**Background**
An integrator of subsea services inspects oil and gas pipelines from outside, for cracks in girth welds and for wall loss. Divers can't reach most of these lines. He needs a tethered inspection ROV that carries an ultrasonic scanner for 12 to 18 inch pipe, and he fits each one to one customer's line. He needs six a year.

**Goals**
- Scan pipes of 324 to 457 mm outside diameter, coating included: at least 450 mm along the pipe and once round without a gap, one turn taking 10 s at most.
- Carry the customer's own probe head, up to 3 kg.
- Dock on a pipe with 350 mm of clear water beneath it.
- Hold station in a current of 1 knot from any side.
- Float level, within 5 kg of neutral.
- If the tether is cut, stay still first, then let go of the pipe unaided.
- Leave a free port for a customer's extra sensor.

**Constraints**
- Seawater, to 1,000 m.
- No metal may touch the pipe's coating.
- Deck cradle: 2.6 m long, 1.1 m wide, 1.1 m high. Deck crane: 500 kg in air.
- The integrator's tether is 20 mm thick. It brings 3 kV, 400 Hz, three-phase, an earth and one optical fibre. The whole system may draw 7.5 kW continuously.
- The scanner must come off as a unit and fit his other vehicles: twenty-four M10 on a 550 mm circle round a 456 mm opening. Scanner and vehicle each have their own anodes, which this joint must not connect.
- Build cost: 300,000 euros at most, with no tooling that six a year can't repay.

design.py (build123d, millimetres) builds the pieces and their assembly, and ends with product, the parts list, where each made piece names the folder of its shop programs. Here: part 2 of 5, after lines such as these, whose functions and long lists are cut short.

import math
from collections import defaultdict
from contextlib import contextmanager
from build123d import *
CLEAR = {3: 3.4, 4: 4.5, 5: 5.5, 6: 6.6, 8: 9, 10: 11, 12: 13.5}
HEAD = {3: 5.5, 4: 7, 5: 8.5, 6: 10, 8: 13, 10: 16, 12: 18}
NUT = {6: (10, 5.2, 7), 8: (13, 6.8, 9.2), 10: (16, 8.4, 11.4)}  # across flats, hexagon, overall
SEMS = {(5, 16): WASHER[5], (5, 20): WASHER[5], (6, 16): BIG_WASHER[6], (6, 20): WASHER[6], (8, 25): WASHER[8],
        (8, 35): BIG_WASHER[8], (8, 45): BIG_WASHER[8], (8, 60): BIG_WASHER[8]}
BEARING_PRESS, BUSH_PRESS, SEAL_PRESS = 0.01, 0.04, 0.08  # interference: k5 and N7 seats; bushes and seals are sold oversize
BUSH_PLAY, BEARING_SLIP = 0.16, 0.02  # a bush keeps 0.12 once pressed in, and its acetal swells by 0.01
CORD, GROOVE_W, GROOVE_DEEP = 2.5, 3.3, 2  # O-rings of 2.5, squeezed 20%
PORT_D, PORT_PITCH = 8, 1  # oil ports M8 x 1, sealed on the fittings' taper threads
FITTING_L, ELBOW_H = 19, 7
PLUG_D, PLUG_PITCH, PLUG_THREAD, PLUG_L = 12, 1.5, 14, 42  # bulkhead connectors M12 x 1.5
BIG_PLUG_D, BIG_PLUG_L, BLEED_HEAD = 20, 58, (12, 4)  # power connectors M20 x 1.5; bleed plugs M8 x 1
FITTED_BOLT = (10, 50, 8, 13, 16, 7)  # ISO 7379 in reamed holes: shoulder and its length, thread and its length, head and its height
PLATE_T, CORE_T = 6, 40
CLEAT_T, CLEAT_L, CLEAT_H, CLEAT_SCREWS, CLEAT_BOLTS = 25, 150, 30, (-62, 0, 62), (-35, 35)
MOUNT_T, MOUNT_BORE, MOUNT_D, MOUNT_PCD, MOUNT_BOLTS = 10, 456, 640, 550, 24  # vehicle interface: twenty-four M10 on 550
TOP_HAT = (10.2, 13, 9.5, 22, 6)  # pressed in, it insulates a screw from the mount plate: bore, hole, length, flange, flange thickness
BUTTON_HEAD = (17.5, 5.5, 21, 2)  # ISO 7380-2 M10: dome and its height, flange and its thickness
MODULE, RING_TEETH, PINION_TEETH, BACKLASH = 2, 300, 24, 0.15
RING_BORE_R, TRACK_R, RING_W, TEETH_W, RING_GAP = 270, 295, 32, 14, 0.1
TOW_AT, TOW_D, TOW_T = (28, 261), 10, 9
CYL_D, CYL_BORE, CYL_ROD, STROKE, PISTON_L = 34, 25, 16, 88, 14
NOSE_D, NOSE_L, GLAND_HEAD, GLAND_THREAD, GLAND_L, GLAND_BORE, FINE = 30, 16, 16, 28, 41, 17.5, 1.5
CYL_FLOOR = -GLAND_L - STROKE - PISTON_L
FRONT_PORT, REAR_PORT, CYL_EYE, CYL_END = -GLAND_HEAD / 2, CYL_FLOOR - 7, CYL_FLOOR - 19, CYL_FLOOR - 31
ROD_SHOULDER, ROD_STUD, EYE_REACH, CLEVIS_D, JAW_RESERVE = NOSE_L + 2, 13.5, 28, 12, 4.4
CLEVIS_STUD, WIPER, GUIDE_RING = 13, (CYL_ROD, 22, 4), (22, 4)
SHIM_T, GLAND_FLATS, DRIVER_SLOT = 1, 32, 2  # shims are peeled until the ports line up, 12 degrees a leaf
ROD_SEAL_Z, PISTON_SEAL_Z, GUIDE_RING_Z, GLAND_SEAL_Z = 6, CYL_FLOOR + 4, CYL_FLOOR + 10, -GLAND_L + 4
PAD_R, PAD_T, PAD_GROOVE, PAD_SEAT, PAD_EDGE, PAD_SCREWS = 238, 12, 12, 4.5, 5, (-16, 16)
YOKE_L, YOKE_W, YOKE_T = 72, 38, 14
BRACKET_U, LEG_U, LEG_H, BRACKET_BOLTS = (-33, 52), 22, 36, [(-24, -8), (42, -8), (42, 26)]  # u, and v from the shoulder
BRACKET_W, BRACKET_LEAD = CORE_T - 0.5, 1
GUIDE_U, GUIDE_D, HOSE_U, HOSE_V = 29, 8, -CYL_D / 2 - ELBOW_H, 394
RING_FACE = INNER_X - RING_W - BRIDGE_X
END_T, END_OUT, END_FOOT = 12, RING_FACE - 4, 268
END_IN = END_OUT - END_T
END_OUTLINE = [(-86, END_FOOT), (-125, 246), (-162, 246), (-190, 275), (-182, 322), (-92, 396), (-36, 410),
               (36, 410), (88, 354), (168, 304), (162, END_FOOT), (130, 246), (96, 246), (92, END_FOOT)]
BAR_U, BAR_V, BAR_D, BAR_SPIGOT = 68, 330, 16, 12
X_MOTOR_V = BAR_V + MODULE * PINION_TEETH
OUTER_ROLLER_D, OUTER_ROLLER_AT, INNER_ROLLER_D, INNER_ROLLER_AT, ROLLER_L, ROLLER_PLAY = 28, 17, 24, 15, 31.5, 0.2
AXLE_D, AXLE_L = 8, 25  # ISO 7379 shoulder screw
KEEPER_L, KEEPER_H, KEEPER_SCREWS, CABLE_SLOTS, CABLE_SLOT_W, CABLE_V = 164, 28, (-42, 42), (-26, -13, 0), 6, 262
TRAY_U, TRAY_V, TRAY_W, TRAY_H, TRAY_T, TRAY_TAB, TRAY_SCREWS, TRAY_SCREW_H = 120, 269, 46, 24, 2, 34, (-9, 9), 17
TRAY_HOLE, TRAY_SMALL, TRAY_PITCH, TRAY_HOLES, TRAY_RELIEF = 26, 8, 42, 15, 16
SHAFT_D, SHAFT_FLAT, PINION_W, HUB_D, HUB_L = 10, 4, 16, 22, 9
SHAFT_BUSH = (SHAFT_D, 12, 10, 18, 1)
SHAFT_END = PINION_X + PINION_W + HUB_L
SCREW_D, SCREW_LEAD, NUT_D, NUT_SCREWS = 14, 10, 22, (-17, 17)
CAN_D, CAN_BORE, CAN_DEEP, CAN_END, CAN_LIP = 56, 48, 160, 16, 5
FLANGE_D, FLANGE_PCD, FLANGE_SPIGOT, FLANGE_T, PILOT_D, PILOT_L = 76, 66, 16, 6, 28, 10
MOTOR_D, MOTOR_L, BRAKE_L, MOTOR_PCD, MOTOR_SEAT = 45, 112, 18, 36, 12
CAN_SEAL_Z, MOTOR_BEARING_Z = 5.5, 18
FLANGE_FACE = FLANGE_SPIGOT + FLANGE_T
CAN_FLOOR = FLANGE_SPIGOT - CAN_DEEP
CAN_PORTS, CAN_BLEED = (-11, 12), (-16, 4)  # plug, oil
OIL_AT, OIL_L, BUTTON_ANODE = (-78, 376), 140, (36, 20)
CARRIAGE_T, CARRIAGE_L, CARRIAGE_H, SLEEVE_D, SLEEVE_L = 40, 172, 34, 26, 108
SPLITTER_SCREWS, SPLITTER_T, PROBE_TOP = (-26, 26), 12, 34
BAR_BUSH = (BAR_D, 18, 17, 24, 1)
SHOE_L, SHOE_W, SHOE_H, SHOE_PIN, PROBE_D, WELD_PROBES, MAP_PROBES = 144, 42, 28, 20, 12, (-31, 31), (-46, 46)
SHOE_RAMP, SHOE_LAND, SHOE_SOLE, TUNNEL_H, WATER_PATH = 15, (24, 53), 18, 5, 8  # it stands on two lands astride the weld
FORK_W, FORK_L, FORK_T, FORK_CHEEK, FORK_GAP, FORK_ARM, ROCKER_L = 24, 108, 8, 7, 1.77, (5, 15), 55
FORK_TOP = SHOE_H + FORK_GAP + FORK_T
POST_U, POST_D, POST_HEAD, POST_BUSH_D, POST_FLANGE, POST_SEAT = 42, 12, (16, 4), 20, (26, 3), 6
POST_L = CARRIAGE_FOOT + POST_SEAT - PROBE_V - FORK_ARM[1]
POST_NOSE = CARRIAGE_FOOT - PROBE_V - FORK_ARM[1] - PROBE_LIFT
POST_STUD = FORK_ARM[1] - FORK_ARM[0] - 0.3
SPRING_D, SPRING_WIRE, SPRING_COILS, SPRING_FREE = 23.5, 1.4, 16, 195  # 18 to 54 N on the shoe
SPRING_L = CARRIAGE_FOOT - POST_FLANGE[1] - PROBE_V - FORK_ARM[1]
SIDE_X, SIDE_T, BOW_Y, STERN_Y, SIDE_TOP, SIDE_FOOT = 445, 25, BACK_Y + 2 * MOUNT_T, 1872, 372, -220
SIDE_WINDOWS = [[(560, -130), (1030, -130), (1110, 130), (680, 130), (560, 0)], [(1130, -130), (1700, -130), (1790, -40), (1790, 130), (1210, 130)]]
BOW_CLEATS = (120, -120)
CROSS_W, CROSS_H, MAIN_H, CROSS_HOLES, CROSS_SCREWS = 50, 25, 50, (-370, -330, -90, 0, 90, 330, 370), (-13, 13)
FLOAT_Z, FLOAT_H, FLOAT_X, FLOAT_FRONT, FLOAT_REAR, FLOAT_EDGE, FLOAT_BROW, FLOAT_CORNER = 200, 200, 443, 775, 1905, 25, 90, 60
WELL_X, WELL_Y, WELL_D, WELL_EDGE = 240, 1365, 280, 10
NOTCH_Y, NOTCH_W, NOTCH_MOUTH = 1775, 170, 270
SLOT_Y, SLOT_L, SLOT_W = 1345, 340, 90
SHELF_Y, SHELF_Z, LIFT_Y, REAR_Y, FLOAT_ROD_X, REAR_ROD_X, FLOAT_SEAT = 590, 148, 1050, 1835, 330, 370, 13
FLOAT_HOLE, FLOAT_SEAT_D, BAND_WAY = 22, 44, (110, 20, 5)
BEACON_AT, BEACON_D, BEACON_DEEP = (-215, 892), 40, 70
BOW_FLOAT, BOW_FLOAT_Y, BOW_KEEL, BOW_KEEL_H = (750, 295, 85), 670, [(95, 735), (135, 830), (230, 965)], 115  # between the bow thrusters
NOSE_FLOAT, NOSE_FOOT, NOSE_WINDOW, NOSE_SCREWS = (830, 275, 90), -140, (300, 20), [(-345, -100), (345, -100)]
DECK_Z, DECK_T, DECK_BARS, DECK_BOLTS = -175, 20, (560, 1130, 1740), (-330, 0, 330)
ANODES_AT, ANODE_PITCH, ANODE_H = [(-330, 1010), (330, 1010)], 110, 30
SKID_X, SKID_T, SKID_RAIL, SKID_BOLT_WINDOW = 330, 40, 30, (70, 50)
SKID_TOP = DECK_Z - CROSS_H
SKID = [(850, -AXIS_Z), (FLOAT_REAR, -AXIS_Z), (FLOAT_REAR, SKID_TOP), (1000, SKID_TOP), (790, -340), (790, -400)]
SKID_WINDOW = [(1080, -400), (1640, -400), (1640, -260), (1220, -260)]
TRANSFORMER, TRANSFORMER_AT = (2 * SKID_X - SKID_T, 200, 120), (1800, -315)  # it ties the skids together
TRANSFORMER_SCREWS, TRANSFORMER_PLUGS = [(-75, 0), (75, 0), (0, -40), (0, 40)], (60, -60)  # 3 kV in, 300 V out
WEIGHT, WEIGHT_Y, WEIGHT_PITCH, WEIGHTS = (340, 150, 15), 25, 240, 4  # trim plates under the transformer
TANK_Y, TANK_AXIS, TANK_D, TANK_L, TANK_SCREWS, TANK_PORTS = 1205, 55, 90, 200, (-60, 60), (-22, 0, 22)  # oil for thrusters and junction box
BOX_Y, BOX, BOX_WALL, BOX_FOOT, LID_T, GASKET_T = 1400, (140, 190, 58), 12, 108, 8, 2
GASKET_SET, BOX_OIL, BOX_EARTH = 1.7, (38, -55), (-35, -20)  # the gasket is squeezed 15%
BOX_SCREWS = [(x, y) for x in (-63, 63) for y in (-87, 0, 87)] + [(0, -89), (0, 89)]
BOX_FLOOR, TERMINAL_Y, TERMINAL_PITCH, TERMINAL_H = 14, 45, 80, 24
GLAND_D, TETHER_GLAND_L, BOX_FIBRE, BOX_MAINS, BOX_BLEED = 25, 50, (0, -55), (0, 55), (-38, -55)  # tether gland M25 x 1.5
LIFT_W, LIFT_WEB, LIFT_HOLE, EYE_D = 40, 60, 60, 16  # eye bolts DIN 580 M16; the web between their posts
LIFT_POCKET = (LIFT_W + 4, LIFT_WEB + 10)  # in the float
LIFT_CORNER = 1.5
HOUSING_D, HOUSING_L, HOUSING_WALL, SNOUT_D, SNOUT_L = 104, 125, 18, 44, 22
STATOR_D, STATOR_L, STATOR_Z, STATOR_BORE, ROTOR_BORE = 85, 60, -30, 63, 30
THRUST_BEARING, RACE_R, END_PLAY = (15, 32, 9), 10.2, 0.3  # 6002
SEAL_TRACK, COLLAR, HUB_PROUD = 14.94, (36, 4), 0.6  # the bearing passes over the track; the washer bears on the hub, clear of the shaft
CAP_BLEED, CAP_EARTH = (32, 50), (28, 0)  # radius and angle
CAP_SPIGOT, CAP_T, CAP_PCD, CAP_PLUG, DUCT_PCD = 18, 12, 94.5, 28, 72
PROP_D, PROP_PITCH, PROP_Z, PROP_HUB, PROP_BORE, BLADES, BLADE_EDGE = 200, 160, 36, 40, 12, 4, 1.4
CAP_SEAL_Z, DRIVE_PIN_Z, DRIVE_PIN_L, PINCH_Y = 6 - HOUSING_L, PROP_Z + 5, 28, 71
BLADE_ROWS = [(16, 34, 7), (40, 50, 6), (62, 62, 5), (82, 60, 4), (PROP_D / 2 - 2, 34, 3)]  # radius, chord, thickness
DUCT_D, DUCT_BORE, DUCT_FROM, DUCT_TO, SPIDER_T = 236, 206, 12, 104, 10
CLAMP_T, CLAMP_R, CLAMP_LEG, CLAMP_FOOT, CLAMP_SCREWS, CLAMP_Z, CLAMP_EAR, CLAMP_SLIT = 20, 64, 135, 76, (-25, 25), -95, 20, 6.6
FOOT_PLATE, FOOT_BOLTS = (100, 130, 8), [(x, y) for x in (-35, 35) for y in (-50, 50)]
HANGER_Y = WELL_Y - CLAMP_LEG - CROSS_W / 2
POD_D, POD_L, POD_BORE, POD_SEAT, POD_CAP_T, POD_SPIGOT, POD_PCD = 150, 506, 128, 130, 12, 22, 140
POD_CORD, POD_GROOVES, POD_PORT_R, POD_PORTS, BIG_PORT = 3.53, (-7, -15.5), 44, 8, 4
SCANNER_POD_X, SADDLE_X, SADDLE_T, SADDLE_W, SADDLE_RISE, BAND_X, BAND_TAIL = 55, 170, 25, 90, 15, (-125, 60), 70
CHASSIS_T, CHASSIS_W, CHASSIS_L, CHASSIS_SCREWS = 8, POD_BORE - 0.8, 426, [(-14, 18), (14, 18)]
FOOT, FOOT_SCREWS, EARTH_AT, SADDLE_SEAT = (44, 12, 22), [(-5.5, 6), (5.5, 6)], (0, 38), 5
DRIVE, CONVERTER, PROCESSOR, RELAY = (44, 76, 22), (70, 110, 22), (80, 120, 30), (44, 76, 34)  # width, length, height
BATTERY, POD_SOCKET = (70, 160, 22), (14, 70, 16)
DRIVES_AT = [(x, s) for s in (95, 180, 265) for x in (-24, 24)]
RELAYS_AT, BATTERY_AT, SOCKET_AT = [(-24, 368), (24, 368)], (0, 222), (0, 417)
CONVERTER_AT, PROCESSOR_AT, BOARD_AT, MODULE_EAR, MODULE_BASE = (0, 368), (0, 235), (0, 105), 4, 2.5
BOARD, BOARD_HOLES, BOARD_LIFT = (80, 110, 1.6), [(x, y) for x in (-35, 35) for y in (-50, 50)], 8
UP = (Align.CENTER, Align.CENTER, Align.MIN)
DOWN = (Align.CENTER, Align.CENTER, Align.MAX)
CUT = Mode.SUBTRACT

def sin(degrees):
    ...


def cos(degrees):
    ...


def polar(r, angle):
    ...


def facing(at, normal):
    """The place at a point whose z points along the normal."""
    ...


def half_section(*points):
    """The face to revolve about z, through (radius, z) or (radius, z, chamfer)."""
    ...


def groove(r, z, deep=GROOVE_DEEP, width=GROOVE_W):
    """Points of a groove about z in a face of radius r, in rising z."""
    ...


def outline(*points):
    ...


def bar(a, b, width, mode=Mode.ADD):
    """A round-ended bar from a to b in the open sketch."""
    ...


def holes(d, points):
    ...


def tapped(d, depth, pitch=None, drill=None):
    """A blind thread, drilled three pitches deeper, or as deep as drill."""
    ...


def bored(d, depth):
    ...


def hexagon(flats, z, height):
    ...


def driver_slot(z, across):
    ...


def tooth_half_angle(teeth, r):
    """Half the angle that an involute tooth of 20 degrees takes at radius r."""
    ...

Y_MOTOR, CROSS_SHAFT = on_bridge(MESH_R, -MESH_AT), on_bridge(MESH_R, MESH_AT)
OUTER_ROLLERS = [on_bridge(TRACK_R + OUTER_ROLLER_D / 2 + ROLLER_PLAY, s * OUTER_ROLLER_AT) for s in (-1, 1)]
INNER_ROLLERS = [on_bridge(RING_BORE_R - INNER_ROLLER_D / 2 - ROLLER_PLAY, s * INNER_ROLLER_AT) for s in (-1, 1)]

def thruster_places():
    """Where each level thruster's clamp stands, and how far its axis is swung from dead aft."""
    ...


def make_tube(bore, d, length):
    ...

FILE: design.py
def make_gland():
    r, rod, spigot = CYL_D / 2, CYL_ROD / 2, CYL_BORE / 2 - 0.05
    nose, thread, head = NOSE_D / 2, GLAND_THREAD / 2, -GLAND_HEAD
    with BuildPart() as part:
        revolve(half_section((GLAND_BORE / 2, -GLAND_L), (spigot, -GLAND_L, 0.8), *groove(spigot, GLAND_SEAL_Z, GROOVE_DEEP - 0.05),
                             (spigot, head - 11), (thread, head - 11, 1), (thread, head - 3), (thread - 1.1, head - 3), (thread - 1.1, head + SHIM_T),
                             (r, head + SHIM_T), (r, -SHIM_T), (nose - 1.1, -SHIM_T), (nose - 1.1, 3), (nose, 3), (nose, NOSE_L, 1), (WIPER[1] / 2, NOSE_L),
                             (WIPER[1] / 2, NOSE_L - WIPER[2]), (rod, NOSE_L - WIPER[2]), *groove(rod, ROD_SEAL_Z, -GROOVE_DEEP)[::-1], (rod, -3),
                             (GLAND_BORE / 2, -3)), Axis.Z)
        with Locations(facing((0, r, FRONT_PORT), (0, 1, 0))):
            tapped(PORT_D, 7, PORT_PITCH, 12)
        with GridLocations(GLAND_FLATS + 2, 0, 2, 1):
            Box(2, CYL_D, GLAND_HEAD, align=DOWN, mode=CUT)
    return part.part


def make_piston_rod():
    piston, rod, face, tip = CYL_BORE / 2 - 0.2, CYL_ROD / 2 - 0.025, CYL_FLOOR + PISTON_L, ROD_SHOULDER + ROD_STUD
    grooves = groove(piston, PISTON_SEAL_Z, GROOVE_DEEP - 0.2) + groove(piston, GUIDE_RING_Z, piston - GUIDE_RING[0] / 2, GUIDE_RING[1] + 0.2)
    with BuildPart() as part:
        revolve(half_section((0, CYL_FLOOR), (piston, CYL_FLOOR, 0.8), *grooves, (piston, face, 0.3), (rod, face), (rod, ROD_SHOULDER, 0.8),
                             (3.9, ROD_SHOULDER), (3.9, ROD_SHOULDER + 2.5), (5, ROD_SHOULDER + 2.5), (5, tip, 1), (0, tip)), Axis.Z)
        driver_slot(tip, CYL_ROD)
    return part.part


def make_rod_eye():
    with BuildPart() as part:
        with BuildSketch(Plane.YZ):
            Circle(12)
            Rectangle(24, EYE_REACH, align=(Align.CENTER, Align.MAX))
            Circle(CLEVIS_D / 2, mode=CUT)
        extrude(amount=CORE_T / 2 - 0.3, both=True)
        with Locations(facing((0, 0, -EYE_REACH), (0, 0, -1))):
            tapped(10, 15.5, drill=18)
    return part.part


def make_ram_bracket():
    """z = 0 at the gland's shoulder and points to the pipe; y is -u."""
    near, far = BRACKET_U
    with BuildPart() as part:
        with BuildSketch(Plane.XY.offset(NOSE_L)):
            with Locations((0, -(near + far) / 2)):
                RectangleRounded(BRACKET_W, far - near, 2)
            holes(NOSE_D, [(0, 0)])
            holes(GUIDE_D, [(0, -GUIDE_U)])
        extrude(amount=-NOSE_L - LEG_H)
        with Locations((0, -LEG_U, 0)):
            Box(CORE_T, LEG_U - near, LEG_H, align=(Align.CENTER, Align.MIN, Align.MAX), mode=CUT)
        chamfer(part.faces().sort_by(Axis.Z)[0].outer_wire().edges(), BRACKET_LEAD)
        with Locations(*[facing((BRACKET_W / 2, -u, -v), (1, 0, 0)) for u, v in BRACKET_BOLTS]):
            bored(8, BRACKET_W)
    return part.part


def make_ram_yoke():
    """z = 0 at the rod's shoulder."""
    with BuildPart() as part:
        with BuildSketch():
            RectangleRounded(YOKE_W, YOKE_L, 5)
            holes(10, [(0, 0)])
            holes(6, [(0, -GUIDE_U)])
            holes(5, [(0, u) for u in PAD_SCREWS])
        extrude(amount=YOKE_T)
    return part.part


def make_ram_pad():
    """Two bars that grip the pipe; they slip at about 300 N, before the rod is overloaded."""
    with BuildPart() as part:
        with BuildSketch():
            with GridLocations((YOKE_W + PAD_GROOVE) / 2, 0, 2, 1):
                RectangleRounded((YOKE_W - PAD_GROOVE) / 2, YOKE_L, PAD_EDGE + 1)
        extrude(amount=PAD_T)
        fillet(part.edges().group_by(Axis.Z)[-1], PAD_EDGE)
        with BuildSketch():
            RectangleRounded(YOKE_W, YOKE_L, PAD_EDGE + 1)
        extrude(amount=PAD_SEAT)
        with Locations(*[(0, u) for u in PAD_SCREWS]):
            Hole(CLEAR[5] / 2)
    return part.part


def make_guide_rod():
    r, length = GUIDE_D / 2 - 0.04, STROKE + ROD_SHOULDER + 6
    with BuildPart() as part:
        revolve(half_section((0, -9), (3, -9, 0.7), (3, -2), (2.3, -2), (2.3, 0), (r, 0), (r, length, 1), (0, length)), Axis.Z)
        driver_slot(length, GUIDE_D)
    return part.part


# ---- Bridge
def make_bridge_end():
    """x is u, y is v."""
    motors = [Y_MOTOR, (0, X_MOTOR_V)]
    with BuildPart() as part:
        with BuildSketch() as shape:
            outline(*END_OUTLINE)
            fillet(shape.vertices(), 10)
            holes(PILOT_D, motors)
            holes(4, [Vector(m) + Vector(polar(FLANGE_PCD / 2, a)) for m in motors for a in (45, 135, 225, 315)])
            holes(SHAFT_BUSH[1], [CROSS_SHAFT, (0, BAR_V)])
            holes(BAR_SPIGOT, [(s * BAR_U, BAR_V) for s in (-1, 1)])
            holes(6, OUTER_ROLLERS)
            holes(5, [(TRAY_U - TRAY_SCREW_H, TRAY_V + v) for v in TRAY_SCREWS])
            holes(8, [OIL_AT])
            bar((-18, 297), (18, 297), 26, CUT)
        extrude(amount=END_T)
        with Locations(*[facing((u, END_FOOT, END_T / 2), (0, -1, 0)) for u in KEEPER_SCREWS]):
            tapped(5, 14)
    return part.part


def make_roller_bar():
    with BuildPart() as part:
        with BuildSketch():
            with Locations((0, END_FOOT)):
                RectangleRounded(KEEPER_L, KEEPER_H, 4, align=(Align.CENTER, Align.MAX))
            holes(6, INNER_ROLLERS)
            holes(CLEAR[5], [TOW_AT])
            for u in CABLE_SLOTS:  # the leads are laid in, and the bridge end closes over them
                bar((u, CABLE_V), (u, END_FOOT + CABLE_SLOT_W), CABLE_SLOT_W, CUT)
        extrude(amount=END_T)
        with Locations(*[facing((u, END_FOOT - KEEPER_H, END_T / 2), (0, -1, 0)) for u in KEEPER_SCREWS]):
            bored(CLEAR[5], KEEPER_H)
    return part.part


def roller_bore():
    return [(7, ROLLER_L), (7, AXLE_L - 0.2), (AXLE_D / 2 + 0.05, AXLE_L - 0.2), (AXLE_D / 2 + 0.05, 0.1)]


def make_outer_roller():
    tread = RING_FACE - END_OUT + TEETH_W + 1
    with BuildPart() as part:
        revolve(half_section((6.5, 0.1), (6.5, tread), (OUTER_ROLLER_D / 2, tread, 0.5), (OUTER_ROLLER_D / 2, ROLLER_L, 0.5), *roller_bore()), Axis.Z)
    return part.part


def make_inner_roller():
    flange = RING_FACE - END_OUT - 0.4
    with BuildPart() as part:
        revolve(half_section((17, 0.1), (17, flange, 0.8), (INNER_ROLLER_D / 2, flange), (INNER_ROLLER_D / 2, ROLLER_L, 0.5), *roller_bore()), Axis.Z)
    return part.part


def make_guide_bar():
    r, spigot, end = BAR_D / 2, BAR_SPIGOT / 2 - 0.02, END_OUT - 0.3
    with BuildPart() as part:
        revolve(half_section((0, -end), (spigot, -end, 0.5), (spigot, -END_IN), (r, -END_IN, 0.5), (r, END_IN, 0.5), (spigot, END_IN),
                             (spigot, end, 0.5), (0, end)), Axis.Z)
        with Locations(*[facing((0, 0, s * end), (0, 0, s)) for s in (-1, 1)]):
            tapped(6, 17)
    return part.part


def shaft_flat(z, way):
    """The flat that drives a pinion, at the shaft's end z."""
    with Locations((SHAFT_FLAT, 0, z)):
        Box(4, SHAFT_D + 2, PINION_W + HUB_L, align=(Align.MIN, Align.CENTER, Align.MAX if way > 0 else Align.MIN), mode=CUT)


def make_cross_shaft():
    with BuildPart() as part:
        Cylinder(SHAFT_D / 2, 2 * SHAFT_END)
        for s in (-1, 1):
            shaft_flat(s * SHAFT_END, s)
    return part.part


def pinion_bore():
    with BuildSketch() as bore:
        Circle(SHAFT_D / 2 + 0.015)
        with Locations((SHAFT_FLAT + 0.02, 0)):
            Rectangle(4, SHAFT_D, align=(Align.MIN, Align.CENTER), mode=CUT)
    return bore.sketch


def make_pinion():
    root, pitch, tip = (MODULE * (PINION_TEETH / 2 + k) for k in (-1.25, 0, 1))
    base, step, length = pitch * cos(20), 360 / PINION_TEETH, PINION_W + HUB_L
    flank = lambda k, s, r: polar(r, k * step + s * tooth_half_angle(PINION_TEETH, r))
    with BuildPart() as part:
        with BuildSketch():
            with BuildLine():
                for k in range(PINION_TEETH):
                    for s in (-1, 1):
                        Line(flank(k, s, root), flank(k, s, base))
                        ThreePointArc(flank(k, s, base), flank(k, s, pitch), flank(k, s, tip))
                    Line(flank(k, -1, tip), flank(k, 1, tip))
                    Line(flank(k, 1, root), flank(k + 1, -1, root))
            make_face()
        extrude(amount=PINION_W)
        revolve(half_section((0, PINION_W), (HUB_D / 2, PINION_W), (HUB_D / 2, length, 0.5), (0, length)), Axis.Z)
        extrude(pinion_bore(), length, mode=CUT)
        with Locations(facing((HUB_D / 2, 0, PINION_W + HUB_L / 2), (1, 0, 0))):
            bored(5, HUB_D / 2 - 2)
    return part.part


def make_motor_flange():
    spigot, nose, seat = CAN_BORE / 2 - 0.05, FLANGE_FACE + PILOT_L, (22 - BEARING_PRESS) / 2  # seat of the 6900 bearing and the lip seal
    with BuildPart() as part:
        revolve(half_section((12.55, 0), (spigot, 0, 0.8), *groove(spigot, CAN_SEAL_Z, GROOVE_DEEP - 0.05), (spigot, FLANGE_SPIGOT),
                             (FLANGE_D / 2, FLANGE_SPIGOT), (FLANGE_D / 2, FLANGE_FACE, 0.5), (PILOT_D / 2 - 0.02, FLANGE_FACE),
                             (PILOT_D / 2 - 0.02, nose, 0.5), (seat, nose, 0.4), (seat, MOTOR_BEARING_Z), (9, MOTOR_BEARING_Z), (9, 3), (12.55, 3)),
                Axis.Z)
        with Locations((0, 0, FLANGE_FACE)):
            with PolarLocations(FLANGE_PCD / 2, 4, 45):
                bored(CLEAR[4], FLANGE_T)
            with PolarLocations(MOTOR_PCD / 2, 4):
                CounterBoreHole(CLEAR[4] / 2, 3.75, FLANGE_FACE - MOTOR_SEAT, FLANGE_FACE)
    return part.part


def make_motor_can():
    end, lip = CAN_FLOOR - CAN_END, FLANGE_SPIGOT - CAN_LIP
    with BuildPart() as part:
        revolve(half_section((0, end), (CAN_D / 2, end, 2), (CAN_D / 2, lip), (FLANGE_D / 2, lip, 0.5), (FLANGE_D / 2, FLANGE_SPIGOT),
                             (CAN_BORE / 2, FLANGE_SPIGOT, 1), (CAN_BORE / 2, CAN_FLOOR), (0, CAN_FLOOR)), Axis.Z)
        with Locations((0, 0, FLANGE_SPIGOT)):
            with PolarLocations(FLANGE_PCD / 2, 4, 45):
                bored(CLEAR[4], CAN_LIP)
        for at, d in (((0, CAN_PORTS[0]), PLUG_D), ((0, CAN_PORTS[1]), PORT_D), (CAN_BLEED, PORT_D)):
            with Locations((*at, CAN_FLOOR)):
                bored(d, CAN_END)
    return part.part


def channel(width, height, t):
    """The section of a strip bent up at both edges, with an inside radius of one thickness."""
    with BuildSketch() as section:
        RectangleRounded(width, 2 * height, 2 * t, align=(Align.CENTER, Align.MIN))
        with Locations((0, t)):
            RectangleRounded(width - 2 * t, 2 * height - 2 * t, t, align=(Align.CENTER, Align.MIN), mode=CUT)
        with Locations((0, height)):
            Rectangle(width + 2, 2 * height, align=(Align.CENTER, Align.MIN), mode=CUT)
    return section.sketch


def make_cable_tray():
    with BuildPart() as part:
        extrude(Plane.YZ * channel(TRAY_W, TRAY_H, TRAY_T), END_IN - TRAY_RELIEF, both=True)
        extrude(Plane.XZ * channel(2 * END_IN, TRAY_H, TRAY_T), TRAY_TAB / 2, both=True)
        with GridLocations(TRAY_PITCH, 0, TRAY_HOLES, 1):
            Cylinder(TRAY_HOLE / 2, 3 * TRAY_T, mode=CUT)
        with Locations(*[facing(((k - TRAY_HOLES + 1) * TRAY_PITCH / 2, TRAY_W / 2, TRAY_SCREW_H - 1), (0, 1, 0))
                         for k in range(2 * TRAY_HOLES - 1)]):
            bored(TRAY_SMALL, TRAY_W)
        with Locations(*[facing((END_IN, u, TRAY_SCREW_H), (1, 0, 0)) for u in TRAY_SCREWS]):
            bored(CLEAR[5], 2 * END_IN)
    return part.part


# ---- Carriage and probe holder
def make_carriage():
    with BuildPart() as part:
        with BuildSketch(Plane.YZ):
            RectangleRounded(CARRIAGE_L, CARRIAGE_H, 6)
            holes(SLEEVE_D, [(s * BAR_U, 0) for s in (-1, 1)])
            holes(NUT_D + 0.2, [(0, 0)])
        extrude(amount=CARRIAGE_T / 2, both=True)
        with Locations(*[facing((CARRIAGE_T / 2, u, 0), (1, 0, 0)) for u in NUT_SCREWS]):
            tapped(4, 12)
        with Locations(*[facing((-CARRIAGE_T / 2, u, 0), (-1, 0, 0)) for u in SPLITTER_SCREWS]):
            tapped(4, 12)
        with Locations(*[(0, s * POST_U, CARRIAGE_H / 2) for s in (-1, 1)]):
            bored(POST_BUSH_D, CARRIAGE_H)
        with Locations(*[facing((0, s * CARRIAGE_L / 2, 0), (0, s, 0)) for s in (-1, 1)]):
            bored(5, CARRIAGE_L / 2 - BAR_U - SLEEVE_D / 2 + 2)
    return part.part


def make_sleeve():
    r, half = SLEEVE_D / 2 - 0.02, SLEEVE_L / 2
    with BuildPart() as part:
        revolve(half_section((BAR_BUSH[1] / 2, -half), (r, -half, 0.5), (r, half, 0.5), (BAR_BUSH[1] / 2, half)), Axis.Z)
    return part.part


def make_post_bush():
    """z = 0 under the carriage. The fork stops against its nose, the post's head on its step."""
    bore, room, r = POST_D / 2 + 0.05, POST_HEAD[0] / 2 + 0.25, POST_BUSH_D / 2
    seat, (flange, lip) = r + BUSH_PRESS / 2, POST_FLANGE
    with BuildPart() as part:
        revolve(half_section((bore, -POST_NOSE), (r, -POST_NOSE, 1), (r, -lip), (flange / 2, -lip), (flange / 2, 0), (seat, 0),
                             (seat, CARRIAGE_H, 0.5), (room, CARRIAGE_H), (room, POST_SEAT), (bore, POST_SEAT)), Axis.Z)
    return part.part


def make_probe_post():
    r, head, top = POST_D / 2 - 0.025, POST_HEAD[0] / 2, POST_L + POST_HEAD[1]
    with BuildPart() as part:
        revolve(half_section((0, -POST_STUD), (4, -POST_STUD, 0.9), (4, -2), (3.1, -2), (3.1, 0), (r, 0), (r, POST_L), (head, POST_L),
                             (head, top, 0.3), (0, top)), Axis.Z)
        driver_slot(top, POST_HEAD[0])
    return part.part


def make_probe_spring():
    with BuildPart() as part:
        Cylinder(SPRING_D / 2, SPRING_L, align=UP)
        Hole(SPRING_D / 2 - SPRING_WIRE)
    return part.part


def make_probe_fork():
    """z = 0 at the shoe's face. Its arms lie low, which leaves the posts 62 of guide."""
    inside, (low, high) = SHOE_W + 0.4, FORK_ARM
    with BuildPart() as part:
        with BuildSketch(Plane.XY.offset(low)):
            RectangleRounded(FORK_W, FORK_L, 3)
            holes(8, [(0, s * POST_U) for s in (-1, 1)])
        extrude(amount=high - low)
        with Locations((0, 0, low)):
            Box(FORK_W, inside + 2 * FORK_CHEEK, FORK_TOP - low, align=UP)
        Box(FORK_W, inside, FORK_TOP - FORK_T, align=UP, mode=CUT)
        with Locations(facing((0, FORK_L / 2, SHOE_PIN), (0, 1, 0))):
            bored(6, FORK_L)
    return part.part


def make_probe_shoe():
    """Every edge of its two lands is a ramp, so that it rides over a weld cap from any side."""
    slope, (near, far) = sin(SHOE_RAMP) / cos(SHOE_RAMP), SHOE_LAND
    sole = [(near - TUNNEL_H / slope, TUNNEL_H), (near, 0), (far, 0), (SHOE_L / 2, (SHOE_L / 2 - far) * slope), (SHOE_L / 2, SHOE_H)]
    keel = [(SHOE_SOLE / 2, 0), (SHOE_W / 2, (SHOE_W - SHOE_SOLE) / 2 * slope), (SHOE_W / 2, SHOE_H)]
    with BuildPart() as part:
        with BuildSketch(Plane.XZ) as side:
            outline(*[(-x, z) for x, z in sole[::-1]], *sole)
            fillet(side.vertices().filter_by(lambda v: abs(v.X) < near - 1), 10)
        extrude(amount=SHOE_W / 2, both=True)
        with BuildSketch(Plane.YZ):
            outline(*[(-y, z) for y, z in keel[::-1]], *keel)
        extrude(amount=SHOE_L / 2, both=True, mode=Mode.INTERSECT)
        with Locations(*[(x, 0) for x in WELD_PROBES + MAP_PROBES]):
            Hole(PROBE_D / 2 + 0.05)
        with Locations(facing((0, SHOE_W / 2, SHOE_PIN), (0, 1, 0))):
            bored(6.1, SHOE_W)
        with Locations(*[facing((x, SHOE_W / 2, SHOE_PIN), (0, 1, 0)) for x in WELD_PROBES + MAP_PROBES]):
            bored(4, SHOE_W / 2 - 2)
    return part.part


# ---- Vehicle frame and float
def cross_bars():
    """(y, z) of the middle of each cross bar, and whether it is one of the two that carry lift and thrusters."""
    upper = [(SHELF_Y, SHELF_Z - CROSS_H / 2, False), (LIFT_Y, FLOAT_Z - MAIN_H / 2, True), (HANGER_Y, FLOAT_Z - MAIN_H / 2, True),
             (REAR_Y, FLOAT_Z - CROSS_H / 2, False)]
    return upper + [(y, DECK_Z - CROSS_H / 2, False) for y in DECK_BARS]


def bar_screws(y, z, main):
    return [(y + u, z + w) for u in CROSS_SCREWS for w in (CROSS_SCREWS if main else [0])]


def make_side_frame():
    """x is aft, y is up."""
    with BuildPart() as part:
        with BuildSketch() as shape:
            outline((BOW_Y, SIDE_FOOT), (STERN_Y, SIDE_FOOT), (STERN_Y, SIDE_TOP), (BOW_Y, SIDE_TOP))
            fillet(shape.vertices().group_by(Axis.Y)[0].sort_by(Axis.X)[-1], 110)
            fillet(shape.vertices().group_by(Axis.Y)[-1].sort_by(Axis.X)[0], 60)
            fillet([v for v in shape.vertices() if (round(v.X), round(v.Y)) in ((BOW_Y, SIDE_FOOT), (STERN_Y, SIDE_TOP))], 20)
            for corners in SIDE_WINDOWS:
                with BuildSketch(mode=CUT) as window:
                    outline(*corners)
                    fillet(window.vertices(), 45)
        extrude(amount=SIDE_T)
        with Locations(*[at for row in cross_bars() for at in bar_screws(*row)],
                       *[(BOW_Y + MOUNT_T + CLEAT_H / 2, z + u) for z in BOW_CLEATS for u in CLEAT_BOLTS]):
            Hole(CLEAR[8] / 2)
    return part.part


def end_threads(main):
    with Locations(*[facing((s * SIDE_X, *at), (s, 0, 0)) for s in (-1, 1) for at in bar_screws(0, 0, main)]):
        tapped(8, 22)


def make_cross_bar():
    with BuildPart() as part:
        Box(2 * SIDE_X, CROSS_W, CROSS_H)
        with Locations(*[(x, 0) for x in CROSS_HOLES]):
            Hole(CLEAR[8] / 2)
        with Locations((-SADDLE_X, 0), (SADDLE_X, 0)):
            Hole(8 / 2)
        end_threads(main=False)
    return part.part


def make_main_bar():
    with BuildPart() as part:
        Box(2 * SIDE_X, CROSS_W, MAIN_H)
        with Locations((-FLOAT_ROD_X, 0), (FLOAT_ROD_X, 0)):
            Hole(CLEAR[8] / 2)
        with Locations(*[facing((s * SADDLE_X, 0, -MAIN_H / 2), (0, 0, -1)) for s in (-1, 1)]):
            tapped(8, 22)
        Hole(CLEAR[12] / 2)
        with Locations(*[facing((s * WELL_X + u, CROSS_W / 2, 0), (0, 1, 0)) for s in (-1, 1) for u in CLAMP_SCREWS]):
            bored(CLEAR[8], CROSS_W)
        end_threads(main=True)
    return part.part


def weight_bolts():
    """On the transformer's underside, from its middle."""
    return [(s * WEIGHT_PITCH / 2, WEIGHT_Y, -TRANSFORMER[2] / 2) for s in (-1, 1)]


def transformer_screws():
    return [(TRANSFORMER_AT[0] + y, TRANSFORMER_AT[1] + z) for y, z in TRANSFORMER_SCREWS]

def make_skid():
    """x is aft, y is up."""
    with BuildPart() as part:
        with BuildSketch() as shape:
            outline(*SKID)
            fillet(shape.vertices(), 15)
            with BuildSketch(mode=CUT) as window:
                outline(*SKID_WINDOW)
                fillet(window.vertices(), 45)
            with Locations(*[(y, SKID_TOP - SKID_RAIL - SKID_BOLT_WINDOW[1] / 2) for y in DECK_BARS[1:]]):
                RectangleRounded(*SKID_BOLT_WINDOW, 12, mode=CUT)
        extrude(amount=SKID_T)
        with Locations(*transformer_screws()):
            Hole(CLEAR[8] / 2)
        with Locations(*[facing((y, SKID_TOP, SKID_T / 2), (0, 1, 0)) for y in DECK_BARS[1:]]):
            bored(CLEAR[8], SKID_RAIL)
    return part.part


def skid_bolts():
    return [(s * SKID_X, y) for s in (-1, 1) for y in DECK_BARS[1:]]


def deck_bolts():
    return [(x, y) for x in DECK_BOLTS for y in DECK_BARS if (x, y) not in skid_bolts()]


def under_thrusters(spots):
    """Those places on each thruster's foot, on the deck."""
    return [tuple(Vector(at) + Vector(spot).rotate(Axis.Z, swing))[:2] for at, swing in thruster_places() for spot in spots]


def make_deck():
    first, last = DECK_BARS[0] - CROSS_W / 2, DECK_BARS[-1] + CROSS_W / 2
    with BuildPart() as part:
        with BuildSketch():
            with Locations((0, (first + last) / 2)):
                RectangleRounded(2 * SIDE_X - 2, last - first, 20)
            holes(WELL_D - 20, [(s * WELL_X, WELL_Y) for s in (-1, 1)])
            with Locations((0, 940)):
                RectangleRounded(440, 260, 50, mode=CUT)
            with Locations((0, 1630)):
                RectangleRounded(360, 130, 50, mode=CUT)
            holes(18, under_thrusters([(u, 0) for u in CLAMP_SCREWS]))  # clears the heads of the clamps' screws
        extrude(amount=DECK_T)
        with Locations(*under_thrusters(FOOT_BOLTS), *deck_bolts(), *skid_bolts(), *[(x, TANK_Y) for x in TANK_SCREWS],
                       *[(0, BOX_Y + s * BOX_FOOT) for s in (-1, 1)], *[(x, y + s * ANODE_PITCH / 2) for x, y in ANODES_AT for s in (-1, 1)]):
            Hole(CLEAR[8] / 2)
    return part.part


def float_plan():
    with BuildSketch() as plan:
        outline((-FLOAT_X, FLOAT_FRONT), (FLOAT_X, FLOAT_FRONT), (FLOAT_X, FLOAT_REAR), (NOTCH_MOUTH / 2, FLOAT_REAR), (NOTCH_W / 2, NOTCH_Y),
                (-NOTCH_W / 2, NOTCH_Y), (-NOTCH_MOUTH / 2, FLOAT_REAR), (-FLOAT_X, FLOAT_REAR))
        fillet(plan.vertices().filter_by(lambda v: v.Y > FLOAT_REAR - 1), FLOAT_CORNER)
        fillet(plan.vertices().filter_by(lambda v: abs(v.Y - NOTCH_Y) < 1), FLOAT_EDGE + 5)
    return plan.sketch


def float_wells():
    with BuildSketch() as wells:
        with Locations(*[(s * WELL_X, WELL_Y) for s in (-1, 1)]):
            Circle(WELL_D / 2)
        with Locations((0, SLOT_Y)):
            SlotOverall(SLOT_L, SLOT_W, rotation=90)
    return wells.sketch


def float_rods():
    return [(s * x, y) for x, y in ((FLOAT_ROD_X, LIFT_Y), (REAR_ROD_X, REAR_Y)) for s in (-1, 1)]


def make_float():
    with BuildPart() as part:
        extrude(float_plan(), FLOAT_H)
        fillet(part.edges().group_by(Axis.Z)[-1].sort_by(Axis.Y)[0], FLOAT_BROW)
        fillet(part.edges().group_by(Axis.Z)[-1].sort_by(Axis.X)[0], FLOAT_EDGE)  # runs on round the stern and down both sides of the bow
        extrude(float_wells(), FLOAT_H, mode=CUT)
        fillet([e for wire in part.faces().filter_by(Axis.Z).sort_by(Axis.Z)[-1].inner_wires() for e in wire.edges()], WELL_EDGE)
        with Locations(*[(*at, FLOAT_H) for at in float_rods()]):
            CounterBoreHole(FLOAT_HOLE / 2, FLOAT_SEAT_D / 2, FLOAT_SEAT)
        with Locations((0, LIFT_Y)):
            Hole(LIFT_HOLE / 2)
        with BuildSketch():  # room for the web between the lift posts
            with Locations((0, (LIFT_Y + HANGER_Y) / 2)):
                Rectangle(LIFT_POCKET[0], HANGER_Y - LIFT_Y)
        extrude(amount=LIFT_POCKET[1], mode=CUT)
        with Locations((*BEACON_AT, FLOAT_H)):
            bored(BEACON_D, BEACON_DEEP)
        with BuildSketch():  # the pod's bands pass over the bar here
            with Locations(*[(x, LIFT_Y) for x in BAND_X]):
                SlotCenterToCenter(*BAND_WAY[:2], rotation=90)
        extrude(amount=BAND_WAY[2], mode=CUT)
    return part.part


def make_bow_float():
    """It hangs under the front of the float; z = 0 on its top."""
    width, length, height = BOW_FLOAT
    with BuildPart() as part:
        with BuildSketch():
            with Locations((0, BOW_FLOAT_Y)):
                RectangleRounded(width, length, 30, align=(Align.CENTER, Align.MIN))
        extrude(amount=-height)
        with BuildSketch() as keel:
            outline(*BOW_KEEL, *[(-x, y) for x, y in BOW_KEEL[::-1]])
            fillet(keel.vertices(), 20)
        extrude(amount=-height - BOW_KEEL_H)
    return part.part


def make_nose_float():
    """It lies behind the bow plate, with a window for the camera and the lamps; y is up."""
    width, height, thickness = NOSE_FLOAT
    with BuildPart() as part:
        with BuildSketch() as shape:
            with Locations((0, NOSE_FOOT)):
                Rectangle(width, height, align=(Align.CENTER, Align.MIN))
            with Locations((0, NOSE_WINDOW[1])):
                Rectangle(NOSE_WINDOW[0], height, align=(Align.CENTER, Align.MIN), mode=CUT)
            fillet(shape.vertices(), 20)
            holes(CLEAR[8], NOSE_SCREWS)
        extrude(amount=thickness)
    return part.part


def make_lift_post():
    """Both posts and their web in one plate, so that a side pull is shared by the two main bars; x is aft, y is up."""
    top = FLOAT_H + 2
    with BuildPart() as part:
        with BuildSketch() as shape:
            with Locations(((LIFT_Y + HANGER_Y) / 2, 0)):
                Rectangle(HANGER_Y - LIFT_Y, LIFT_WEB, align=(Align.CENTER, Align.MIN))
            with Locations((LIFT_Y, 0), (HANGER_Y, 0)):
                Rectangle(LIFT_W, top, align=(Align.CENTER, Align.MIN))
            fillet(shape.vertices().filter_by(lambda v: 0 < v.Y < top), 12)
            fillet(shape.vertices().group_by(Axis.Y)[0] + shape.vertices().group_by(Axis.Y)[-1], LIFT_CORNER)
        extrude(amount=LIFT_W / 2, both=True)
        with Locations(*[facing((y, top, 0), (0, 1, 0)) for y in (LIFT_Y, HANGER_Y)]):
            tapped(EYE_D, 31)
        with Locations(*[facing((y, 0, 0), (0, -1, 0)) for y in (LIFT_Y, HANGER_Y)]):
            tapped(12, 34)
    return part.part


def box_face():
    with BuildSketch() as shape:
        RectangleRounded(BOX[0], BOX[1], 8)
    return shape.sketch


def box_room():
    with BuildSketch() as room:
        RectangleRounded(BOX[0] - 2 * BOX_WALL - 4, BOX[1] - 2 * BOX_WALL, 14)
    return room.sketch


def make_junction_box():
    with BuildPart() as part:
        extrude(box_face(), BOX[2])
        with BuildSketch():
            RectangleRounded(BOX[0], 2 * BOX_FOOT + 26, 8)
            holes(8, [(0, s * BOX_FOOT) for s in (-1, 1)])
        extrude(amount=BOX_WALL)
        extrude(Pos(0, 0, BOX_FLOOR) * box_room(), BOX[2], mode=CUT)
        with Locations(*[(*at, BOX[2]) for at in BOX_SCREWS]):
            tapped(5, 13)
        with Locations(*[(s * TERMINAL_PITCH / 2, TERMINAL_Y, BOX_FLOOR) for s in (-1, 1)]):
            tapped(4, 7)
        with Locations((*BOX_EARTH, BOX_FLOOR)):
            tapped(4, 7)
    return part.part


def make_box_lid():
    with BuildPart() as part:
        with BuildSketch():
            add(box_face())
            holes(CLEAR[5], BOX_SCREWS)
            holes(GLAND_D, [(0, 0)])
            holes(BIG_PLUG_D, [BOX_MAINS])
            holes(PLUG_D, [BOX_FIBRE])
            holes(PORT_D, [BOX_OIL, BOX_BLEED])
        extrude(amount=LID_T)
    return part.part


def make_box_gasket():
    with BuildPart() as part:
        with BuildSketch():
            add(box_face())
            add(box_room(), mode=CUT)
            holes(CLEAR[5], BOX_SCREWS)
        extrude(amount=GASKET_T)
    return part.part


# ---- Thruster
def make_thruster_housing():
    r, seat, bearing, width = HOUSING_D / 2, STATOR_D / 2 + 0.025, THRUST_BEARING[1] - BEARING_PRESS, THRUST_BEARING[2]
    with BuildPart() as part:
        revolve(half_section((r, -HOUSING_L, 0.5), (r, 0, 2), (SNOUT_D / 2, 0), (SNOUT_D / 2, SNOUT_L, 1), (13, SNOUT_L, 0.5), (13, SNOUT_L - 7.5),
                             (12, SNOUT_L - 7.5), (12, width - HOUSING_WALL), (bearing / 2, width - HOUSING_WALL), (bearing / 2, -HOUSING_WALL, 0.5),
                             (seat - 2, -HOUSING_WALL), (seat - 2, STATOR_Z), (seat, STATOR_Z), (seat, -HOUSING_L, 1)), Axis.Z)
        with PolarLocations(DUCT_PCD / 2, 4, 45):
            tapped(5, 12, drill=14.5)
        with Locations(*[facing((*polar(CAP_PCD / 2, a), -HOUSING_L), (0, 0, -1)) for a in (45, 135, 225, 315)]):
            tapped(4, 10)
    return part.part


def make_thruster_cap():
    spigot, face, back = STATOR_D / 2 - 0.025, CAP_SPIGOT - HOUSING_L, -HOUSING_L - CAP_T
    bearing, width = THRUST_BEARING[1] + BEARING_SLIP, THRUST_BEARING[2] + END_PLAY
    with BuildPart() as part:
        revolve(half_section((0, back), (HOUSING_D / 2, back, 1), (HOUSING_D / 2, -HOUSING_L), (spigot, -HOUSING_L),
                             *groove(spigot, CAP_SEAL_Z, GROOVE_DEEP - 0.05), (spigot, face, 1), (bearing / 2, face, 0.5),
                             (bearing / 2, face - width), (12, face - width), (12, face - width - 2), (0, face - width - 2)), Axis.Z)
        with Locations((0, 0, -HOUSING_L)):
            with PolarLocations(CAP_PCD / 2, 4, 45):
                bored(CLEAR[4], CAP_T)
        with Locations(facing((0, CAP_PLUG, back), (0, 0, -1))):
            tapped(PLUG_D, PLUG_THREAD + 3, PLUG_PITCH, CAP_T + CAP_SPIGOT)
        with Locations(*[facing((*at, back), (0, 0, -1)) for at in ((0, -CAP_PLUG), polar(*CAP_BLEED))]):
            tapped(PORT_D, 10, PORT_PITCH, CAP_T + CAP_SPIGOT)
        with Locations((*polar(*CAP_EARTH), face)):
            tapped(4, 8)
    return part.part


def make_thruster_shaft():
    journal, rotor, seat = (THRUST_BEARING[0] + BEARING_PRESS) / 2, ROTOR_BORE / 2 - 0.015, PROP_BORE / 2 - 0.02
    rear, front, stud = CAP_SPIGOT - HOUSING_L, THRUST_BEARING[2] - HOUSING_WALL, PROP_Z + PROP_HUB - HUB_PROUD
    track, shoulder = SEAL_TRACK / 2, PROP_Z - COLLAR[1]
    with BuildPart() as part:
        revolve(half_section((0, rear - 9), (journal, rear - 9, 0.5), (journal, rear), (9.5, rear), (9.5, STATOR_Z - STATOR_L - 2),
                             (rotor, STATOR_Z - STATOR_L - 2, 1), (rotor, STATOR_Z), (18, STATOR_Z), (18, STATOR_Z + 4), (9.5, STATOR_Z + 4),
                             (9.5, -HOUSING_WALL), (journal, -HOUSING_WALL), (journal, front), (track, front + 1), (track, shoulder, 0.4),
                             (seat, shoulder), (seat, stud, 0.2), (3.9, stud), (3.9, stud + 2.5), (5, stud + 2.5), (5, stud + 17, 1),
                             (0, stud + 17)), Axis.Z)
        with Locations(facing((PROP_BORE / 2, 0, DRIVE_PIN_Z), (1, 0, 0))):
            bored(4, PROP_BORE)
    return part.part


def make_thrust_collar():
    """It spreads the shaft's shoulder over the plastic hub."""
    return make_tube(PROP_BORE, *COLLAR)


def make_propeller():
    with BuildPart() as blade:
        for r, chord, thickness in BLADE_ROWS:
            twist = math.degrees(math.atan(PROP_PITCH / (2 * math.pi * r)))
            with BuildSketch(Plane.YZ.offset(r) * Pos(0, PROP_Z + PROP_HUB / 2) * Rot(0, 0, twist)):
                with BuildLine():
                    for s in (-1, 1):
                        ThreePointArc((-chord / 2, s * BLADE_EDGE / 2), (0, s * thickness / 2), (chord / 2, s * BLADE_EDGE / 2))
                        Line((s * chord / 2, -BLADE_EDGE / 2), (s * chord / 2, BLADE_EDGE / 2))
                make_face()
        loft()
    with BuildPart() as part:
        revolve(half_section((0, PROP_Z), (SNOUT_D / 2 + 1, PROP_Z, 1), (SNOUT_D / 2 + 1, PROP_Z + PROP_HUB, 4), (0, PROP_Z + PROP_HUB)), Axis.Z)
        with PolarLocations(0, BLADES, 45):
            add(blade.part.solid())
        Hole(PROP_BORE / 2 + 0.15)
        with Locations((0, 0, DRIVE_PIN_Z + 2.3)):  # slot for the drive pin
            Box(DRIVE_PIN_L + 1, 4.4, 12, align=DOWN, mode=CUT)
    return part.part


def make_duct():
    bore, outer, throat = DUCT_BORE / 2, DUCT_D / 2, PROP_Z + 4
    with BuildPart() as part:
        with BuildSketch(Plane.XZ):
            with BuildLine():
                Polyline((bore, throat), (bore, DUCT_TO - 22), (bore + 2, DUCT_TO), (bore + 5, DUCT_TO), (outer, DUCT_FROM + 4))
                RadiusArc((outer, DUCT_FROM + 4), (outer - 8, DUCT_FROM + 3), 4.1)
                TangentArc((bore, throat), (outer - 8, DUCT_FROM + 3), tangent=(0, -1))
            make_face()
        revolve(axis=Axis.Z)
        with BuildSketch(Plane.XZ):
            outline((30, 0), (outer - 10, 0), (outer - 4, DUCT_FROM), (outer - 4, DUCT_FROM + 8), (outer - 12, DUCT_FROM + 14),
                    (HOUSING_D / 2, DUCT_FROM + 10), (30, SPIDER_T))
        strut = extrude(amount=4, both=True, mode=Mode.PRIVATE)
        with PolarLocations(0, 4):
            add(strut)
        Cylinder(HOUSING_D / 2 - 2, SPIDER_T, align=UP)
        Hole(SNOUT_D / 2 + 0.2)
        with Locations((0, 0, SPIDER_T)):
            with PolarLocations(DUCT_PCD / 2, 4, 45):
                bored(CLEAR[5], SPIDER_T)
    return part.part


def make_thruster_clamp():
    with BuildPart() as part:
        with BuildSketch() as shape:
            Circle(CLAMP_R)
            Rectangle(CLAMP_FOOT, CLAMP_LEG, align=(Align.CENTER, Align.MAX))
            Rectangle(2 * CLAMP_EAR, CLAMP_R + 14, align=(Align.CENTER, Align.MIN))
            fillet(shape.vertices().filter_by(lambda v: abs(math.hypot(v.X, v.Y) - CLAMP_R) < 0.1), 4)
            Circle(HOUSING_D / 2, mode=CUT)
            Rectangle(CLAMP_SLIT, 2 * CLAMP_R, align=(Align.CENTER, Align.MIN), mode=CUT)
        extrude(amount=CLAMP_T / 2, both=True)
        with Locations(*[facing((u, -CLAMP_LEG, 0), (0, -1, 0)) for u in CLAMP_SCREWS]):
            tapped(8, 22)
        for s, d in ((1, CLEAR[6]), (-1, 6)):
            with Locations(facing((s * CLAMP_EAR, PINCH_Y, 0), (s, 0, 0))):
                bored(d, CLAMP_EAR)
    return part.part


def make_thruster_foot():
    """y along the thrust."""
    with BuildPart() as part:
        with BuildSketch():
            RectangleRounded(*FOOT_PLATE[:2], 12)
            holes(CLEAR[8], FOOT_BOLTS + [(u, 0) for u in CLAMP_SCREWS])
        extrude(amount=FOOT_PLATE[2])
    return part.part


# ---- Electronics pods
def make_pod_tube():
    half, seat = POD_L / 2, POD_L / 2 - POD_SPIGOT - 2
    end = [(POD_D / 2, half, 0.5), (POD_SEAT / 2, half, 1), (POD_SEAT / 2, seat), (POD_BORE / 2, seat)]
    with BuildPart() as part:
        revolve(half_section(*end, *[(p[0], -p[1], *p[2:]) for p in end[::-1]]), Axis.Z)
        with Locations(*[facing((*polar(POD_PCD / 2, a), s * half), (0, 0, s)) for s in (-1, 1) for a in (45, 135, 225, 315)]):
            tapped(5, 11)
    return part.part


def pod_ports():
    return [polar(POD_PORT_R, (k + 0.5) * 360 / POD_PORTS) for k in range(POD_PORTS)]


def make_port_cap(ports=True):
    spigot = POD_SEAT / 2 - 0.05
    grooves = [p for z in POD_GROOVES[::-1] for p in groove(spigot, z, 2.75, 4.7)]
    with BuildPart() as part:
        revolve(half_section((0, -POD_SPIGOT), (spigot, -POD_SPIGOT, 1), *grooves, (spigot, 0), (POD_D / 2, 0), (POD_D / 2, POD_CAP_T, 0.5),
                             (0, POD_CAP_T)), Axis.Z)
        with Locations((0, 0, POD_CAP_T)):
            with PolarLocations(POD_PCD / 2, 4, 45):
                bored(CLEAR[5], POD_CAP_T)
            with PolarLocations(POD_PCD / 2, 2, 90):  # two M5 screws in these jack the cap out of its seals
                bored(5, POD_CAP_T)
        if ports:
            for k, at in enumerate(pod_ports()):
                with Locations((*at, POD_CAP_T)):
                    tapped(BIG_PLUG_D if k == BIG_PORT else PLUG_D, PLUG_THREAD + 3, PLUG_PITCH, POD_CAP_T + POD_SPIGOT)
            with Locations(*[facing((*at, -POD_SPIGOT), (0, 0, -1)) for at in CHASSIS_SCREWS]):
                tapped(4, 11)
    return part.part


def make_blind_cap():
    return make_port_cap(ports=False)


def module_screws(size, at):
    return [(at[0], at[1] + s * (size[1] / 2 - MODULE_EAR)) for s in (-1, 1)]


def socket_screws():
    return [(y, SOCKET_AT[1]) for _, y in module_screws(POD_SOCKET, (0, 0))]


def chassis_holes():
    modules = [(DRIVE, at) for at in DRIVES_AT] + [(RELAY, at) for at in RELAYS_AT]
    modules += [(CONVERTER, CONVERTER_AT), (PROCESSOR, PROCESSOR_AT), (BATTERY, BATTERY_AT)]
    board = [(BOARD_AT[0] + x, BOARD_AT[1] + y) for x, y in BOARD_HOLES]
    return [p for size, at in modules for p in module_screws(size, at)] + board + socket_screws()


def make_pod_chassis():
    """y runs into the pod from the cap's face. Its long edges, in thermal paste, pass the modules' heat to the tube."""
    with BuildPart() as part:
        with BuildSketch():
            RectangleRounded(CHASSIS_W, CHASSIS_L, 6, align=(Align.CENTER, Align.MIN))
            holes(3, chassis_holes())
            holes(4, [EARTH_AT])
            holes(CLEAR[4], FOOT_SCREWS)
        extrude(amount=CHASSIS_T)
    return part.part


def make_chassis_foot():
    """z = 0 on the chassis."""
    with BuildPart() as part:
        with BuildSketch(Plane.XZ):
            RectangleRounded(FOOT[0], FOOT[2], 2, align=(Align.CENTER, Align.MIN))
            holes(CLEAR[4], [(x, z - CHASSIS_T / 2) for x, z in CHASSIS_SCREWS])
        extrude(amount=-FOOT[1])
        with Locations(*[facing((*at, 0), (0, 0, -1)) for at in FOOT_SCREWS]):
            tapped(4, 10)
    return part.part


def make_pod_saddle():
    """z = 0 on the cross bar, which runs along x between the two lips."""
    with BuildPart() as part:
        with BuildSketch(Plane.YZ):
            with Locations((0, -8)):
                RectangleRounded(SADDLE_W, SADDLE_RISE + 20, 3, align=(Align.CENTER, Align.MIN))
            holes(POD_D, [(0, SADDLE_RISE + POD_D / 2)])
            Rectangle(CROSS_W + 0.4, 20, align=(Align.CENTER, Align.MAX), mode=CUT)
            holes(9, [(s * (CROSS_W / 2 - 2.8), -2.8) for s in (-1, 1)])
        extrude(amount=SADDLE_T / 2, both=True)
        with Locations((0, 0, SADDLE_RISE + 2)):
            CounterBoreHole(CLEAR[8] / 2, 8.5, SADDLE_RISE + 2 - SADDLE_SEAT)
    return part.part


def make_node_board():
    with BuildPart() as part:
        with BuildSketch():
            Rectangle(*BOARD[:2])
            holes(3.2, BOARD_HOLES)
        extrude(amount=BOARD[2])
    return part.part


# ---- Standard parts and bought units
def socket(flats, z, depth):
    with BuildSketch(Plane.XY.offset(z)) as key:
        RegularPolygon(flats / 2, 6, major_radius=False)
    extrude(key.sketch, -depth, mode=CUT)


def make_cap_screw(d, length):
    with BuildPart() as part:
        revolve(half_section((0, -length), (d / 2, -length, d / 10), (d / 2, 0), (HEAD[d] / 2, 0), (HEAD[d] / 2, d, d / 10), (0, d)), Axis.Z)
        socket({3: 2.5, 4: 3, 5: 4, 6: 5, 8: 6, 10: 8, 12: 10}[d], d, 0.55 * d)
    return part.part


def make_sems_screw(d, length):
    """A cap screw with its captive washer, whose underside is on z = 0."""
    _, outside, t = SEMS[d, length]
    with BuildPart() as part:
        with Locations((0, 0, t)):
            add(make_cap_screw(d, length))
        Cylinder(outside / 2, t, align=UP)
    return part.part


def make_countersunk_screw(length):
    with BuildPart() as part:
        revolve(half_section((0, -length), (3, -length, 0.6), (3, -3.72), (6.72, 0), (0, 0)), Axis.Z)
        socket(4, 0, 2.6)
    return part.part


def make_flanged_screw(d, length):
    dome, height, flange, lip = BUTTON_HEAD
    with BuildPart() as part:
        revolve(half_section((0, -length), (d / 2, -length, d / 10), (d / 2, 0), (flange / 2, 0), (flange / 2, lip), (dome / 2, lip),
                             (dome / 2, height, height - lip - 0.5), (0, height)), Axis.Z)
        socket(6, height, 3.5)
    return part.part


def make_set_screw(d, length):
    with BuildPart() as part:
        revolve(half_section((0, -length), (d / 2, -length, d / 8), (d / 2, 0), (0, 0)), Axis.Z)
        socket(d / 2, 0, d / 2)
    return part.part


def make_shoulder_screw():
    r = AXLE_D / 2 - 0.01
    with BuildPart() as part:
        revolve(half_section((0, -11), (3, -11, 0.6), (3, 0), (r, 0), (r, AXLE_L), (6.5, AXLE_L), (6.5, AXLE_L + 5.5, 0.5), (0, AXLE_L + 5.5)),
                Axis.Z)
        socket(4, AXLE_L + 5.5, 3)
    return part.part


def make_fitted_bolt():
    d, length, stud, stud_l, head, head_h = FITTED_BOLT
    r, tip = d / 2 - 0.015, -length - stud_l
    with BuildPart() as part:
        revolve(half_section((0, tip), (stud / 2, tip, 0.8), (stud / 2, -length), (r, -length, 0.3), (r, 0), (head / 2, 0), (head / 2, head_h, 0.6),
                             (0, head_h)), Axis.Z)
        socket(5, head_h, 4)
    return part.part


def make_screw_plug(d, depth, head, height):
    """A bleed or blanking plug with its seal under the head."""
    with BuildPart() as part:
        revolve(half_section((0, -depth), (d / 2, -depth, 0.6), (d / 2, 0), (head / 2, 0), (head / 2, height, 0.5), (0, height)), Axis.Z)
        socket(d / 2, height, height)
    return part.part


def make_top_hat():
    bore, hole, length, flange, lip = TOP_HAT
    seat = (hole + SEAL_PRESS) / 2
    with BuildPart() as part:
        revolve(half_section((bore / 2, -length), (seat, -length, 0.5), (seat, 0), (flange / 2, 0), (flange / 2, lip), (bore / 2, lip)), Axis.Z)
    return part.part


def make_lock_nut(d):
    flats, body, height = NUT[d]
    with BuildPart() as part:
        hexagon(flats, 0, body)
        Cylinder(flats * 0.46, height, align=UP)
        Hole(d / 2)
    return part.part


def make_ring(bore, outside, height):
    """A washer, a plain seal or a bearing's ring, on z = 0."""
    with BuildPart() as part:
        Cylinder(outside / 2, height, align=UP)
        Hole(bore / 2)
    return part.part


def make_thruster_bearing(outer):
    """One ring of a 6002."""
    bore, outside, width = THRUST_BEARING
    inner = [(bore / 2, 0), (RACE_R, 0), *groove(RACE_R, width / 2, 0.6, 1.6), (RACE_R, width), (bore / 2, width)]
    r = RACE_R + 0.05
    with BuildPart() as part:
        revolve(half_section(*([(outside / 2, 0), (r, 0), *groove(r, width / 2, 0.6, 1.5), (r, width), (outside / 2, width)] if outer else inner)), Axis.Z)
    return part.part


def make_piston_ring():
    with BuildPart() as part:
        add(make_ring(GUIDE_RING[0], CYL_BORE - 0.04, GUIDE_RING[1]))
        Box(CYL_BORE, 1.5, GUIDE_RING[1], align=(Align.MIN, Align.CENTER, Align.MIN), mode=CUT)
    return part.part


def make_pin(d, length, z=0):
    with BuildPart() as part:
        revolve(half_section((0, z), (d / 2, z, d / 10), (d / 2, z + length, d / 10), (0, z + length)), Axis.Z)
    return part.part


def make_o_ring(bore, cord=CORD):
    with BuildPart() as part:
        Torus((bore + cord) / 2, cord / 2)
    return part.part


def make_bush(bore, outside, length, flange, lip):
    r, seat = (bore + BUSH_PLAY) / 2, (outside + BUSH_PRESS) / 2
    with BuildPart() as part:
        revolve(half_section((r, lip - length), (seat, lip - length, 0.4), (seat, 0), (flange / 2, 0), (flange / 2, lip), (r, lip)), Axis.Z)
    return part.part


def make_lip_seal(shaft, outside, width=7):
    r, rim = shaft / 2, (outside + SEAL_PRESS) / 2
    with BuildPart() as part:
        revolve(half_section((rim, 0, 0.5), (rim, width), (r + 0.8, width), (r, 2), (r + 1.5, 1), (r + 2, width - 1.5), (rim - 1.5, width - 1.5),
                             (rim - 1.5, 0)), Axis.Z)
    return part.part


def make_nipple(thread, depth, flats, body, length):
    """A fitting, connector or gland: its thread points to -z."""
    with BuildPart() as part:
        revolve(half_section((0, -depth), (thread / 2, -depth, 0.6), (thread / 2, 0), (body / 2, 0), (body / 2, length, body / 8), (0, length)),
                Axis.Z)
        hexagon(flats, 0, flats * 0.4)
    return part.part


def make_hose_fitting():
    with BuildPart() as part:
        add(make_nipple(PORT_D, 6, 11, 9, FITTING_L))
        Hole(1.5)
    return part.part


def make_elbow_fitting():
    """The hose leaves along +x."""
    with BuildPart() as part:
        Cylinder(PORT_D / 2, 6, align=DOWN)
        Box(11, 11, 2 * ELBOW_H, align=UP)
        with Locations(facing((0, 0, ELBOW_H), (1, 0, 0))):
            Cylinder(4.5, FITTING_L, align=UP)
            Cylinder(1.5, FITTING_L, align=UP, mode=CUT)
        with Locations((0, 0, ELBOW_H + 1.5)):
            bored(3, 2 * ELBOW_H + 2)
    return part.part
